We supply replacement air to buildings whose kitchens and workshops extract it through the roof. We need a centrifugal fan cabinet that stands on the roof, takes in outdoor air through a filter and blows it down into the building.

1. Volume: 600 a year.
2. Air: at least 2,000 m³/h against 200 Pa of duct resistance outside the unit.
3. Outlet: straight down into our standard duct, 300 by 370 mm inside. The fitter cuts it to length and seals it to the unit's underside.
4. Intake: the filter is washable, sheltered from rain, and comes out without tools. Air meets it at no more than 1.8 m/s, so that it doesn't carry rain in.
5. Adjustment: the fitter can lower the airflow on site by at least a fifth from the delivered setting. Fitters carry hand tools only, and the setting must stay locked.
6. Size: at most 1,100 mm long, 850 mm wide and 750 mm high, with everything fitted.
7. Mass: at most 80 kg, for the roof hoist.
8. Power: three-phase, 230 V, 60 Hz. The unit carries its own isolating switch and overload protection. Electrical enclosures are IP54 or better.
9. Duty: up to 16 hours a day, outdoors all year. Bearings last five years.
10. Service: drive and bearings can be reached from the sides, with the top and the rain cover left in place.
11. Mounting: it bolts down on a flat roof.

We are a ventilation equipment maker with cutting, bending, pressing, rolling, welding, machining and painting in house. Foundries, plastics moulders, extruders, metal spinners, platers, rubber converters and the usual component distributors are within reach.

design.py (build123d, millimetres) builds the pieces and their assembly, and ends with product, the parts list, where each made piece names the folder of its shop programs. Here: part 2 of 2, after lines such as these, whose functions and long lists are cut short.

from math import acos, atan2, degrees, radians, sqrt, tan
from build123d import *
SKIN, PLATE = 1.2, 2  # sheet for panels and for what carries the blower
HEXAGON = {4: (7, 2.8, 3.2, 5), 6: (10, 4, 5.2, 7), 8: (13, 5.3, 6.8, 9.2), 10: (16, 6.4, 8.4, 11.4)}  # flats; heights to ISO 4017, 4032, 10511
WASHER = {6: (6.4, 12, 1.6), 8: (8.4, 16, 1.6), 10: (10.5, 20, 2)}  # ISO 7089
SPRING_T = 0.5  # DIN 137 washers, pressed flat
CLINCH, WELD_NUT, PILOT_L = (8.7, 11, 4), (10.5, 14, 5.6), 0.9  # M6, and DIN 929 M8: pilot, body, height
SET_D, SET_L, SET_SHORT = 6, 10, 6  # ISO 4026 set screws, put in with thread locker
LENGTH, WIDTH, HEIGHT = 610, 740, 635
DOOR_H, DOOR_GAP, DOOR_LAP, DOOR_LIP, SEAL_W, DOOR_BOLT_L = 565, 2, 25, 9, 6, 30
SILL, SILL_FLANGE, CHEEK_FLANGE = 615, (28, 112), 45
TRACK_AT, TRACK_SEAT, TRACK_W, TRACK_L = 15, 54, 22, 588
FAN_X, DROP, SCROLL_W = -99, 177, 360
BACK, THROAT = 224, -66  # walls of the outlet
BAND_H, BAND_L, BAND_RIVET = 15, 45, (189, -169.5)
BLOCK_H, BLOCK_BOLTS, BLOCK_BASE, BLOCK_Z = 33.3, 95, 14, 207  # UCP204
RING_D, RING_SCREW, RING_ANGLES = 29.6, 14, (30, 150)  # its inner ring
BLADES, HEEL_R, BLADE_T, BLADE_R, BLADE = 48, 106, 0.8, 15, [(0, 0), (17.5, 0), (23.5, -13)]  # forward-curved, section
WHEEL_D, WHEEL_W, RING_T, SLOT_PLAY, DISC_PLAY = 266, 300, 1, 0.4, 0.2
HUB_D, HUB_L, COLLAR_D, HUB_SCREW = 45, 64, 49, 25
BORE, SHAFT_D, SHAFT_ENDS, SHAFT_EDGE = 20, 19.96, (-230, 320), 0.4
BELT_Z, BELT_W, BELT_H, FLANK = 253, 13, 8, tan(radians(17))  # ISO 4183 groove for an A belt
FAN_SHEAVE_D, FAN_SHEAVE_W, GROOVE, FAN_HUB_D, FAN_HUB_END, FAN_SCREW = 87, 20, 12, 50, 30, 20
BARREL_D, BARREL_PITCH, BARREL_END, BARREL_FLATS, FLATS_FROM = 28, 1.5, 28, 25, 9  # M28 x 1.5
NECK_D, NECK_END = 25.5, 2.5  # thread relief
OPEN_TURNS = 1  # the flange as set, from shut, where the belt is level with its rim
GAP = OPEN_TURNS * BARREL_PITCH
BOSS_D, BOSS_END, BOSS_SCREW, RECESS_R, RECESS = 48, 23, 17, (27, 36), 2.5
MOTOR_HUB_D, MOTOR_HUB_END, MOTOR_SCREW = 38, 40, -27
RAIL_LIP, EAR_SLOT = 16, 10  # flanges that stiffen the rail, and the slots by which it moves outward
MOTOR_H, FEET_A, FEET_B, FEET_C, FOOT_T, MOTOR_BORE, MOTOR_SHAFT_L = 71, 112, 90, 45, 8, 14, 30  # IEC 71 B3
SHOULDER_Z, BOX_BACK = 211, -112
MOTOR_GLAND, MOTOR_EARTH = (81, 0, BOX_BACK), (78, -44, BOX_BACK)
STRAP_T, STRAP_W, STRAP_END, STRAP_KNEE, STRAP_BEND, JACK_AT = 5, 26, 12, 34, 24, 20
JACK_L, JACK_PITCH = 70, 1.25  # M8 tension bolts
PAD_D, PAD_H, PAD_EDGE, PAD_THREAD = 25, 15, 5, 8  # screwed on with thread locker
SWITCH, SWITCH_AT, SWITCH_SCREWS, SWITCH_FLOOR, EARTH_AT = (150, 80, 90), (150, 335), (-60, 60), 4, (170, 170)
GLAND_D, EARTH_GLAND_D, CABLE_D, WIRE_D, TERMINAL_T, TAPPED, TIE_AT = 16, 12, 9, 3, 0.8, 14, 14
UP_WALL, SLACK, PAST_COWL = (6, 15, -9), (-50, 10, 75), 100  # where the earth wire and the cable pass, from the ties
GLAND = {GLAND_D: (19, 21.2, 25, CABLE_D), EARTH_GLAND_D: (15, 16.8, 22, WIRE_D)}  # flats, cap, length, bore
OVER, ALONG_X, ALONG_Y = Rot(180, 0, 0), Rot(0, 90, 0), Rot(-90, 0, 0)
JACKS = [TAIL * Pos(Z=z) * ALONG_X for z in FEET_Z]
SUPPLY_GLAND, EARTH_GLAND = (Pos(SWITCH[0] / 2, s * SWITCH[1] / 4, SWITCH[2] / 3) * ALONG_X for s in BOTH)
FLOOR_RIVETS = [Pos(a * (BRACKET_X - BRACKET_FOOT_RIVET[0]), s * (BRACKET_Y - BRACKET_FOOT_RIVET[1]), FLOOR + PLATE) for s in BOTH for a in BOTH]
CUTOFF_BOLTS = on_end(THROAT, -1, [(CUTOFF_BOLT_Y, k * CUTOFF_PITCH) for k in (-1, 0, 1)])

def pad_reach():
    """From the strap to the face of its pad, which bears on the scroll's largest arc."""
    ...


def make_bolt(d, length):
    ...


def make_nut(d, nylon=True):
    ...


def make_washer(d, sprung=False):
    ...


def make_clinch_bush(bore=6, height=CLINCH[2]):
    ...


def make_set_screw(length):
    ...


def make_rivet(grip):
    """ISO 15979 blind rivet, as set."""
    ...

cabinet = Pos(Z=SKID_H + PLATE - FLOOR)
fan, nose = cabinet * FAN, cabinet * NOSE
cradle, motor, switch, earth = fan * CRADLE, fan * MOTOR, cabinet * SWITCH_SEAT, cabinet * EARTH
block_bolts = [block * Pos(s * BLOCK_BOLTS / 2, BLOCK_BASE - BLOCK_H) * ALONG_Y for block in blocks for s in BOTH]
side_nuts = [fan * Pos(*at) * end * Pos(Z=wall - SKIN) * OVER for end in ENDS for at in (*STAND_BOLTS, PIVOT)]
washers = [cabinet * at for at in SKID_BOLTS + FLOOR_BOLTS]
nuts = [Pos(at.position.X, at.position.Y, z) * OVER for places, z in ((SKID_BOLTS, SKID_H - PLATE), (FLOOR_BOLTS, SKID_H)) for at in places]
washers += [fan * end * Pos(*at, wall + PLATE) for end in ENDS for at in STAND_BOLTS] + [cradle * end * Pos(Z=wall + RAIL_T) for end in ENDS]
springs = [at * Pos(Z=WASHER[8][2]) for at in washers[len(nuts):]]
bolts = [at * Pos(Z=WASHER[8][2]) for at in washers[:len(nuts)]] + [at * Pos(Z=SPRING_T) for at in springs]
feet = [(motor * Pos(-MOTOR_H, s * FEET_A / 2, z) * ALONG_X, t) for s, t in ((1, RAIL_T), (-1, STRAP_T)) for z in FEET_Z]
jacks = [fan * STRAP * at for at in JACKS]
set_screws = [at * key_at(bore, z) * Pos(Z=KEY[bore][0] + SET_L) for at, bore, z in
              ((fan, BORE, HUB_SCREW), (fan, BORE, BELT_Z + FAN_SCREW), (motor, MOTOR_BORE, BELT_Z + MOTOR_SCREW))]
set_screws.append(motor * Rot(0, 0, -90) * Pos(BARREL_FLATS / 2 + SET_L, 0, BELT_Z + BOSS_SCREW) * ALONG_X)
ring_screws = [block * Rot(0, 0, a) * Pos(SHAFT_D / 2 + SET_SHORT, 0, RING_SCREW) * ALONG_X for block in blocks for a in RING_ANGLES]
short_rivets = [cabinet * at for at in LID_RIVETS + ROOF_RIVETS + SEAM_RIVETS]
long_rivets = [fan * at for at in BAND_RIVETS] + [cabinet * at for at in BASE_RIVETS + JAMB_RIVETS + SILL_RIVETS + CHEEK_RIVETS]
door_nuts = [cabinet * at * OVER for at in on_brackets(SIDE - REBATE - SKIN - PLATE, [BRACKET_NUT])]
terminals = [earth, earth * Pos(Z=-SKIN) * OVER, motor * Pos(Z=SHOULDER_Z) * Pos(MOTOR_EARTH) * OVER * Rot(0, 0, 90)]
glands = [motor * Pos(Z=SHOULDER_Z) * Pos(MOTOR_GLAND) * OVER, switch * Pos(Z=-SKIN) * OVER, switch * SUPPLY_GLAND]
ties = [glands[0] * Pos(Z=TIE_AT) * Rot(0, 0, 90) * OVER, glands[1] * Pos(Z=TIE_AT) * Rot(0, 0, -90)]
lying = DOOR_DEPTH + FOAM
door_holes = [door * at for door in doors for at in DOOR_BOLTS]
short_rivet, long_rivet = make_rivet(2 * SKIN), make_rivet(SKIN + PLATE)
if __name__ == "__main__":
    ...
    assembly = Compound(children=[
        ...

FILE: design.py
        *[at * Pos(Z=DOOR_BOLT_L - lying) * make_bolt(6, DOOR_BOLT_L) for at in door_holes],  # Door bolt
        *[fan * at * Pos(Z=-2 * SKIN) * OVER * make_clinch_bush() for at in CUTOFF_BOLTS],  # Cutoff nut
        *[fan * at * Pos(Z=SPRING_T) * make_bolt(6, 10) for at in CUTOFF_BOLTS],  # Cutoff bolt
        *[at * make_washer(6, sprung=True) for at in (*[fan * at for at in CUTOFF_BOLTS], terminals[2] * Pos(Z=TERMINAL_T), *door_holes)],  # Small washer
        *[at * make_washer(10) for at in block_bolts],  # Block washer
        *[at * Pos(Z=WASHER[10][2]) * make_bolt(10, 35) for at in block_bolts],  # Block bolt
        *[at * Pos(Z=-BLOCK_BASE - PLATE) * OVER * make_nut(10) for at in block_bolts],  # Block nut
        *[at * Pos(Z=FOOT_T) * make_bolt(6, 25) for at, t in feet],  # Foot bolt
        *[at * Pos(Z=-t) * OVER * make_nut(6) for at, t in feet],  # Foot nut
        *[at * make_set_screw(SET_L) for at in set_screws],  # Set screw
        *[at * make_set_screw(SET_SHORT) for at in ring_screws],  # Ring screw
        *[at * short_rivet for at in short_rivets],  # Short rivet
        *[at * long_rivet for at in long_rivets],  # Long rivet
        *[cabinet * at * make_rivet(2 * PLATE) for at in FLOOR_RIVETS],  # Floor rivet
    ])

    def names(piece, first, last):
        return [f"{piece}-{k}" for k in range(first, last + 1)]

    def way(place):
        return list(place.z_axis.direction)

    def axis(place):
        return {"at": list(place.position), "axis": way(place)}

    def put(copies, direction, travel=40):
        return {"put": copies, "from": direction, "travel": travel}

    def fit(piece, places, first, last):
        """Steps that put fasteners in along their axes, one step for each direction."""
        steps = {}
        for name, place in zip(names(piece, first, last), places[first - 1:]):
            steps.setdefault(tuple(round(v, 3) for v in way(place)), put([], way(place), 25))["put"].append(name)
        return steps.values()

    def bolted(first, last):
        return [*fit("Washer", washers, first, last), *fit("Spring washer", springs, max(first - len(nuts), 1), last - len(nuts)), *fit("Bolt", bolts, first, last)]

    def cable(d, finish, on_cabinet, on_cradle=()):
        """It runs through each place along that place's z."""
        places = [("cabinet", at) for at in on_cabinet] + [("cradle", at) for at in on_cradle]
        return {"d": d, "finish": finish, "through": [[body, list(at.position), way(at)] for body, at in places]}

    def made(name, material="galvanised steel DX51D", finish="zinc steel", **more):
        return {name: {"folder": name.lower().replace(" ", "_"), "material": material, "finish": finish, **more}}

    def thread(d, pitch, start, end, male=False):
        return {"male": male, "d": d, "pitch": pitch, "from": list(start), "to": list(end)}

    def blind(d, pitch, place):
        return thread(d, pitch, place.position, (place * Pos(Z=-TAPPED)).position)

    def tapped(inner, outer, z, a=0):
        return thread(SET_D, 1, *(Vector(r, 0, z).rotate(Axis.Z, a) for r in (inner, outer)))

    NEAR, FAR, ABOVE, BELOW, FRONT, REAR = [0, -1, 0], [0, 1, 0], [0, 0, 1], [0, 0, -1], [-1, 0, 0], [1, 0, 0]
    OUTWARD, INWARD = way(cradle * ALONG_X), way(cradle * ALONG_X * OVER)

    GALVANISED = ["Base", "Near post", "Far post", "Rear wall", "Lid", "Left bracket", "Right bracket", "Door", "Near cheek", "Far cheek", "Hood roof", "Sill",
                  "Filter keeper", "Screen", "Scroll wrap", "Near scroll side", "Far scroll side", "Cutoff", "Outlet band", "Bearing stand", "Motor rail"]
    YELLOW, ZINC_PAINT = "#b8a35c zinc", "#a4a7aa paint"
    FILTER = "washable aluminium mesh air filter 724 x 595 x 25"
    BEARING = "pillow block ball bearing UCP204, sealed"
    DRIVE = "TEFC motor IEC 71 B3, 3-phase 230 V 60 Hz 440 W 1100 rpm IP55, thermally protected, shaft 14 x 30"
    ISOLATOR = "enclosed motor circuit breaker and isolator switch, 3-pole 400 V, overload 2.2 to 3.2 A, IP55, with earth terminal"
    RIVET = {"material": "steel", "finish": "zinc steel", "set": True}
    blades, brackets = names("Blade", 1, BLADES), ["Left bracket-1", "Right bracket-1", "Right bracket-2", "Left bracket-2"]
    back_off = round(360 * (pad_reach() - PAD_H - STRAP_T - HEXAGON[8][2]) / JACK_PITCH)  # until pad, lock nut and plate meet
    take_up = round(360 * (PAD_H - PAD_THREAD + JACK_L - pad_reach()) / JACK_PITCH)  # until the head meets the plate
    inside, crimp, alongside = Pos(Z=-TAPPED), Pos(-18, 0, 2) * ALONG_X, Pos((GLAND[GLAND_D][1] + WIRE_D) / 2, 0)
    from_wall, to_motor = [ties[1], ties[1] * Pos(Z=20), ties[1] * Pos(SLACK) * Rot(0, -90, 0)], [ties[0] * Pos(Z=-PAST_COWL), ties[0]]

    product = {
        "name": "Belt-driven centrifugal supply fan cabinet",
        "yearly": 600,
        "pieces": {
            **{name: made(name)[name] for name in GALVANISED},
            **{name: made(name, finish=ZINC_PAINT)[name] for name in ("Centre disc", "Blade", "End ring")},
            **made("Skid", "mild steel S235", "#3d403d paint"),
            **made("Filter track", finish=YELLOW),
            **made("Gasket", "foam", "black rubber"),  # closed-cell EPDM, self-adhesive
            **made("Shaft", "steel C45", "steel"),
            **made("Hub", "mild steel S235", ZINC_PAINT, threads=[tapped(BORE / 2, HUB_D / 2, HUB_SCREW)]),
            **made("Fan sheave", "cast iron", "#8a8a90 paint", threads=[tapped(BORE / 2, FAN_HUB_D / 2, FAN_SCREW)]),
            **made("Motor sheave", "cast iron", "#5f6066 paint", threads=[
                tapped(MOTOR_BORE / 2, MOTOR_HUB_D / 2, MOTOR_SCREW), thread(BARREL_D, BARREL_PITCH, (0, 0, NECK_END), (0, 0, BARREL_END), True)]),
            **made("Sheave flange", "cast iron", "#5f6066 paint", threads=[
                tapped(BARREL_D / 2, BOSS_D / 2, BOSS_SCREW, -90), thread(BARREL_D, BARREL_PITCH, (0, 0, GAP / 2), (0, 0, BOSS_END))]),
            **made("Tension plate", "mild steel S235", YELLOW, threads=[thread(8, JACK_PITCH, at.position, (at * Pos(Z=-STRAP_T)).position) for at in JACKS]),
            "Filter frame": {"bought": FILTER, "material": "aluminium", "finish": "aluminium", "grams": 300},
            "Filter mesh": {"bought": FILTER, "material": "aluminium", "finish": "#8b807e aluminium", "grams": 900},
            "Pillow block": {"bought": BEARING, "material": "cast iron", "finish": "#25253c paint", "grams": 580},

            "Bearing ring": {"bought": BEARING, "material": "steel", "finish": "steel", "grams": 80,
                             "threads": [tapped(BORE / 2, RING_D / 2, RING_SCREW, a) for a in RING_ANGLES]},
            "Motor": {"bought": DRIVE, "material": "aluminium", "finish": "#0f5a8c paint", "grams": 7900,
                      "threads": [blind(GLAND_D, 1.5, Pos(MOTOR_GLAND) * OVER), blind(6, 1, Pos(MOTOR_EARTH) * OVER)]},
            "Motor shaft": {"bought": DRIVE, "material": "steel", "finish": "steel", "grams": 70},
            "Belt": {"bought": "V-belt A34, 13 x 8", "material": "rubber CR", "finish": "#3c3c3e rubber", "grams": 100},
            "Pad": {"bought": "rubber buffer 25 x 15 with a steel insert tapped M8", "material": "rubber EPDM", "finish": "#4a4a4e rubber", "grams": 15,
                    "threads": [thread(8, 1.25, (0, 0, PAD_H), (0, 0, PAD_H - PAD_THREAD - 1))]},
            "Isolator": {"bought": ISOLATOR, "material": "PC V0", "finish": "light grey plastic", "grams": 550,
                         "threads": [blind(GLAND_D, 1.5, OVER), blind(GLAND_D, 1.5, SUPPLY_GLAND), blind(EARTH_GLAND_D, 1.5, EARTH_GLAND)]},
            "Isolator knob": {"bought": ISOLATOR, "material": "PC V0", "finish": "red plastic", "grams": 20},
            "Box screw": {"bought": "ISO7045 M4x12"},
            "Box nut": {"bought": "ISO10511 M4"},
            "Gland": {"bought": "GLAND M16"},
            "Small gland": {"bought": "GLAND M12"},
            "Cable tie": {"bought": "cable tie 3.6 x 100", "material": "PA6", "finish": "black plastic", "grams": 0.3},
            "Earth bolt": {"bought": "ISO4017 M6x12"},
            "Earth terminal": {"bought": "earth ring terminal M6", "material": "copper", "finish": "tin", "grams": 1},
            "Earth nut": {"bought": "ISO7040 M6"},
            "Key": {"bought": "DIN 6885 A parallel key 6 x 6 x 32", "material": "steel", "finish": "steel", "grams": 9},
            "Motor key": {"bought": "DIN 6885 A parallel key 5 x 5 x 22", "material": "steel", "finish": "steel", "grams": 4},
            "Tension bolt": {"bought": "ISO4017 M8x70", "finish": YELLOW},
            "Lock nut": {"bought": "ISO4032 M8", "finish": YELLOW},
            "Bolt": {"bought": "ISO4017 M8x16", "finish": YELLOW},
            "Washer": {"bought": "ISO7089 M8", "finish": YELLOW},
            "Spring washer": {"bought": "DIN137 M8", "finish": "zinc flake"},
            "Small washer": {"bought": "DIN137 M6", "finish": "zinc flake"},
            "Nut": {"bought": "ISO7040 M8"},
            "Scroll nut": {"bought": "DIN 929 weld nut M8", "material": "mild steel S235", "finish": "steel", "grams": 5,
                           "threads": [thread(8, 1.25, (0, 0, WELD_NUT[2]), (0, 0, -PILOT_L))]},
            "Door nut": {"bought": "CLINCH M6"},
            "Door bolt": {"bought": "ISO4017 M6x30"},
            "Door spacer": {"bought": "self-clinching spacer 11 x 20, bore 6.6", "material": "steel", "finish": "zinc steel", "grams": 10},
            "Door seal": {"bought": "self-adhesive soft PVC foam tape 6 x 4", "material": "foam", "finish": "black rubber", "grams": 2},
            "Cutoff nut": {"bought": "CLINCH M6"},
            "Cutoff bolt": {"bought": "ISO4017 M6x10"},
            "Block bolt": {"bought": "ISO4017 M10x35", "finish": YELLOW},
            "Block washer": {"bought": "ISO7089 M10", "finish": YELLOW},
            "Block nut": {"bought": "ISO7040 M10"},
            "Foot bolt": {"bought": "ISO4017 M6x25", "finish": YELLOW},
            "Foot nut": {"bought": "ISO7040 M6", "finish": YELLOW},
            "Set screw": {"bought": "ISO4026 M6x10"},
            "Ring screw": {"bought": "ISO4026 M6x6"},
            "Short rivet": {"bought": "ISO 15979 blind rivet 4 x 6", "grams": 1, **RIVET},
            "Long rivet": {"bought": "ISO 15979 blind rivet 4 x 8", "grams": 1, **RIVET},
            "Floor rivet": {"bought": "ISO 15979 blind rivet 4 x 8, set on 4 mm", "grams": 1, **RIVET},
        },
        "bodies": {
            "cabinet": ["Base-1"],
            "wheel": ["Shaft-1", "Hub-1", "Fan sheave-1", *blades, *names("Ring screw", 1, 4),
                      *[f"{piece}-{k}" for piece in ("Centre disc", "End ring", "Key", "Bearing ring", "Set screw") for k in (1, 2)]],
            "cradle": ["Motor rail-1", "Motor-1", "Gland-1", "Cable tie-1", "Earth terminal-3", "Small washer-4", "Earth bolt-2",
                       "Tension plate-1", *names("Foot bolt", 1, 4), *names("Foot nut", 1, 4)],
            "rotor": ["Motor shaft-1", "Motor key-1", "Motor sheave-1", "Set screw-3"],
            "flange": ["Sheave flange-1"],
            "flange screw": ["Set screw-4"],
            **{f"jack {k}": [f"Tension bolt-{k}", f"Pad-{k}"] for k in (1, 2)},
            **{f"lock {k}": [f"Lock nut-{k}"] for k in (1, 2)},
            "knob": ["Isolator knob-1"],
        },
        "joins": [
            *[[a, b, "weld"] for a, b in (  # spot welds
                ("Near scroll side-1", "Scroll wrap-1"), ("Far scroll side-1", "Scroll wrap-1"), ("Near cheek-1", "Sill-1"), ("Far cheek-1", "Sill-1"),
                ("Filter track-1", "Near cheek-1"), ("Filter track-2", "Far cheek-1"), ("Filter keeper-1", "Sill-1"), ("Filter keeper-2", "Hood roof-1"))],
            *[[f"Centre disc-{k}", "Hub-1", "weld"] for k in (1, 2)],  # TIG
            *[[name, other, "weld"] for name in blades for other in ("Centre disc-1", "End ring-1", "End ring-2")],  # TIG tacks
            *[[f"Scroll nut-{k}", "Near scroll side-1" if k < 4 else "Far scroll side-1", "weld"] for k in range(1, 7)],  # projection welds
            *[[f"Door nut-{k}", name, "press"] for k, name in enumerate(brackets, 1)],  # clinched: the sheet flows into a groove
            *[[name, "Cutoff-1", "press"] for name in names("Cutoff nut", 1, 3)],
            *[[f"{piece}-{k}", f"Door-{(k + 1) // 2}", join] for piece, join in (("Door spacer", "press"), ("Door seal", "glue")) for k in range(1, 5)],
            ["Gasket-1", "Base-1", "glue"],
            *[[f"Cable tie-{k}", f"Gland-{k}", "tie"] for k in (1, 2)],
            *[[name, "Door-1", "rests"] for piece in ("Door seal", "Door bolt") for name in names(piece, 3, 4)],
        ],
        "joints": [
            {"name": "fan", "type": "hinge", "on": "cabinet", "moves": "wheel", **axis(fan * OVER)},
            {"name": "tension", "type": "turn-slide", "on": "cabinet", "moves": "cradle", **axis(cradle * ALONG_X), "about": way(cradle),
             "range": {"turn": [-12, 13], "slide": [0, EAR_SLOT]}, "holds_by": ["Motor rail-1", "Near scroll side-1"]},
            {"name": "motor", "type": "hinge", "on": "cradle", "moves": "rotor", **axis(motor * Pos(Z=SHOULDER_Z) * OVER)},
            {"name": "pitch", "type": "screw", "on": "rotor", "moves": "flange", **axis(motor * Pos(Z=BELT_Z)), "pitch": BARREL_PITCH,
             "range": [-360 * OPEN_TURNS, 360 * BARREL_END / BARREL_PITCH], "after": {"flange lock": 720}, "comes_out": True, "holds_by": ["Set screw-4", "Motor sheave-1"]},
            {"name": "flange lock", "type": "screw", "on": "flange", "moves": "flange screw", **axis(set_screws[3]), "pitch": 1, "range": [0, 4320], "comes_out": True},
            {"name": "jack 1", "type": "screw", "on": "cradle", "moves": "jack 1", **axis(jacks[0]), "pitch": JACK_PITCH, "range": [-take_up, back_off],
             "after": {"lock 1": -back_off, "lock 2": -back_off, "jack 2": back_off}, "holds_by": ["Lock nut-1", "Tension plate-1"]},
            {"name": "jack 2", "type": "screw", "on": "cradle", "moves": "jack 2", **axis(jacks[1]), "pitch": JACK_PITCH, "range": [0, back_off],
             "after": {"lock 2": -back_off}, "holds_by": ["Lock nut-2", "Tension plate-1"]},
            *[{"name": f"lock {k}", "type": "screw", "on": f"jack {k}", "moves": f"lock {k}", **axis(at), "pitch": JACK_PITCH, "range": [-back_off, 0]}
              for k, at in enumerate(jacks, 1)],
            {"name": "isolator", "type": "hinge", "on": "cabinet", "moves": "knob", **axis(switch * Pos(Z=SWITCH[2]) * OVER), "range": [0, 90],
             "holds_by": ["Isolator-1", "Isolator knob-1"]},
        ],
        "couples": [{"follows": "fan", "drive": "motor", "between": ["Fan sheave-1", "Motor sheave-1"], "belt": "Belt-1"}],
        "followers": [{"joint": "tension.turn", "between": ["Pad-1", "Scroll wrap-1"], "toward": -1}],
        "bends": [["Belt-1", "Motor sheave-1"], ["Belt-1", "Sheave flange-1"]],  # the belt goes slack or taut and follows the sheave
        "cables": [
            cable(CABLE_D, "black rubber", [glands[1] * inside, *from_wall], [*to_motor, glands[0] * inside * OVER]),  # three phases and earth, isolator to motor
            cable(CABLE_D, "black rubber", [glands[2] * inside, glands[2] * Pos(Z=TIE_AT), glands[2] * Pos(Z=250)]),  # supply
            cable(WIRE_D, "green plastic", [terminals[0] * crimp * OVER, *[switch * EARTH_GLAND * at * OVER for at in (Pos(Z=25), inside)]]),  # the cabinet's earth
            cable(WIRE_D, "green plastic", [terminals[1] * crimp * OVER, ties[1] * Pos(UP_WALL) * Rot(90, 0, 0), *[at * alongside for at in from_wall]],
                  [*[at * alongside for at in to_motor], terminals[2] * crimp]),  # earth across the pivot
        ],
        "order": [
            {"put": ["Base-1"]}, put(names("Skid", 1, 2), BELOW, 60), *bolted(1, 6),
            {"put": names("Nut", 1, 3), "path": [[0, 0, -60], [0, -150, 0]]}, {"put": names("Nut", 4, 6), "path": [[0, 0, -60], [0, 150, 0]]},
            put(["Gasket-1"], ABOVE),
            {"group": "wheel", "steps": [
                {"put": ["Hub-1"]}, put(["Centre disc-1"], NEAR), put(["Centre disc-2"], FAR), put(blades, NEAR, 200), put(["End ring-1"], NEAR), put(["End ring-2"], FAR)]},
            {"group": "near side", "steps": [{"put": ["Near scroll side-1"]}, *fit("Scroll nut", side_nuts, 1, 3)]},
            {"group": "far side", "steps": [{"put": ["Far scroll side-1"]}, *fit("Scroll nut", side_nuts, 4, 6)]},
            {"group": "blower", "steps": [
                {"put": ["Scroll wrap-1"]}, put(["@near side"], NEAR), put(["@far side"], FAR),
                {"put": ["@wheel"], "path": [[(BACK + THROAT) / 2, 0, 0], [0, 0, -DROP - WHEEL_D]]},
                {"group": "cutoff", "steps": [{"put": ["Cutoff-1"]}, {"put": names("Cutoff nut", 1, 3), "path": [[10, 0, 0], [0, 0, -40]]}]},
                put(["@cutoff"], BELOW, 60), put(names("Small washer", 1, 3), FRONT), put(names("Cutoff bolt", 1, 3), FRONT),
                put(["Outlet band-1"], REAR, 60), *fit("Long rivet", long_rivets, 1, 2),
                put(["Bearing stand-1"], NEAR), put(["Bearing stand-2"], FAR), *bolted(15, 18),
                {"group": "shaft", "steps": [{"put": ["Shaft-1"]}, put(["Key-1"], REAR)]}, put(["@shaft"], NEAR, 480),
                put(["Pillow block-1", "Bearing ring-1"], NEAR, 140), put(["Pillow block-2", "Bearing ring-2"], FAR, 60),
                put(names("Block washer", 1, 4), ABOVE), put(names("Block bolt", 1, 4), ABOVE), put(names("Block nut", 1, 4), BELOW),
                *fit("Ring screw", ring_screws, 1, 4), *fit("Set screw", set_screws, 1, 1),
                put(["Key-2"], REAR), put(["Fan sheave-1"], NEAR, 90), *fit("Set screw", set_screws, 2, 2)]},
            put(["@blower"], ABOVE), *bolted(7, 14), *fit("Nut", nuts, 7, 14),
            {"group": "drive", "steps": [
                {"put": ["Motor-1", "Motor shaft-1"]}, put(["Motor rail-1", "Tension plate-1"], INWARD),
                *[{"put": names("Foot bolt", k, k + 1), "path": [Vector(OUTWARD) * 27, cradle.y_axis.direction * 60 * s]} for k, s in ((1, 1), (3, -1))],
                put(names("Foot nut", 1, 4), INWARD, 15),
                put(names("Tension bolt", 1, 2), way(jacks[0]), 50), put(names("Lock nut", 1, 2), way(jacks[0] * OVER)), put(names("Pad", 1, 2), way(jacks[0] * OVER)),
                put(["Motor key-1"], OUTWARD), put(["Motor sheave-1"], NEAR, 70), *fit("Set screw", set_screws, 3, 3),
                put(["Sheave flange-1"], NEAR), *fit("Set screw", set_screws, 4, 4), *fit("Gland", glands, 1, 1),
                put(["Earth terminal-3"], FAR), put(["Small washer-4"], FAR), put(["Earth bolt-2"], FAR)]},
            put(["@drive"], OUTWARD, 80), *bolted(19, 20), {"put": ["Belt-1"], "in_place": "wound"},  # endless, laid on with the motor swung in
            put(["Near post-1", "Far post-1", "Rear wall-1"], ABOVE, 70),
            *[step for k, name in enumerate(brackets, 1) for step in (
                {"group": f"bracket {k}", "steps": [{"put": [name]}, *fit("Door nut", door_nuts, k, k)]}, put([f"@bracket {k}"], way(door_nuts[k - 1]), 20))],
            *fit("Long rivet", long_rivets, 3, 21), put(names("Floor rivet", 1, 4), ABOVE),
            put(["Isolator-1", "Isolator knob-1"], REAR), put(names("Box screw", 1, 2), REAR, 110), put(names("Box nut", 1, 2), FRONT, 20),
            *fit("Gland", glands, 2, 3), put(["Small gland-1"], BELOW),
            put(["Earth terminal-2"], FRONT, 20), put(["Earth bolt-1"], FRONT, 20), put(["Earth terminal-1"], REAR), put(["Earth nut-1"], REAR),
            {"put": names("Cable tie", 1, 2), "in_place": "tied"}, put(["Screen-1"], ABOVE, HEIGHT), put(["Lid-1"], ABOVE), *fit("Short rivet", short_rivets, 1, 11),
            {"group": "hood", "steps": [
                {"put": ["Sill-1"]}, put(["Near cheek-1"], NEAR), put(["Far cheek-1"], FAR),
                put(["Filter track-1"], FAR), put(["Filter track-2"], NEAR), put(["Filter keeper-1"], FRONT)]},
            put(["@hood"], FRONT), *fit("Long rivet", long_rivets, 22, 30),
            put(["Filter frame-1", "Filter mesh-1"], way(nose * ALONG_Y), SILL),
            {"group": "roof", "steps": [{"put": ["Hood roof-1"]}, put(["Filter keeper-2"], BELOW)]},
            put(["@roof"], way(nose * ALONG_Y), 50), *fit("Short rivet", short_rivets, 12, len(short_rivets)),
            *[step for k in (1, 2) for step in ({"group": f"door {k}", "steps": [
                {"put": [f"Door-{k}"]}, *[put(names(piece, 2 * k - 1, 2 * k), BELOW) for piece in ("Door spacer", "Door seal")],
                put(names("Small washer", 2 * k + 3, 2 * k + 4), ABOVE), put(names("Door bolt", 2 * k - 1, 2 * k), ABOVE)]}, put([f"@door {k}"], ABOVE))],
        ],
        "beside": ["Door-1", *names("Door bolt", 1, 4)],
        "show": [{"move": {"isolator": 90}, "seconds": 1}, {"move": {"motor": 1800}, "seconds": 5, "steady": True}],
        "spec": {  # about 2200 cubic metres an hour at 250 Pa and 1180 rpm, with the doors on
            "volts": 230, "watts": 440, "use": "outdoor",
            "work": [{"drive": "motor", "by": "motor", "out": "fan", "travel": 385, "newtons": 2750, "rated": 3800}],
            "loads": [{"joint": "fan", "newton_metres": 3.5}, {"on": "Fan sheave-1", "newtons": 250, "way": (motor.position - fan.position).normalized()}],
            "flows": [{"of": "air", "bar": 0.0025, "in": (nose * Pos(TRACK_AT, -SILL / 2)).position, "out": (fan * Pos(BACK / 2, BAND_H - DROP)).position}],
        },
    }
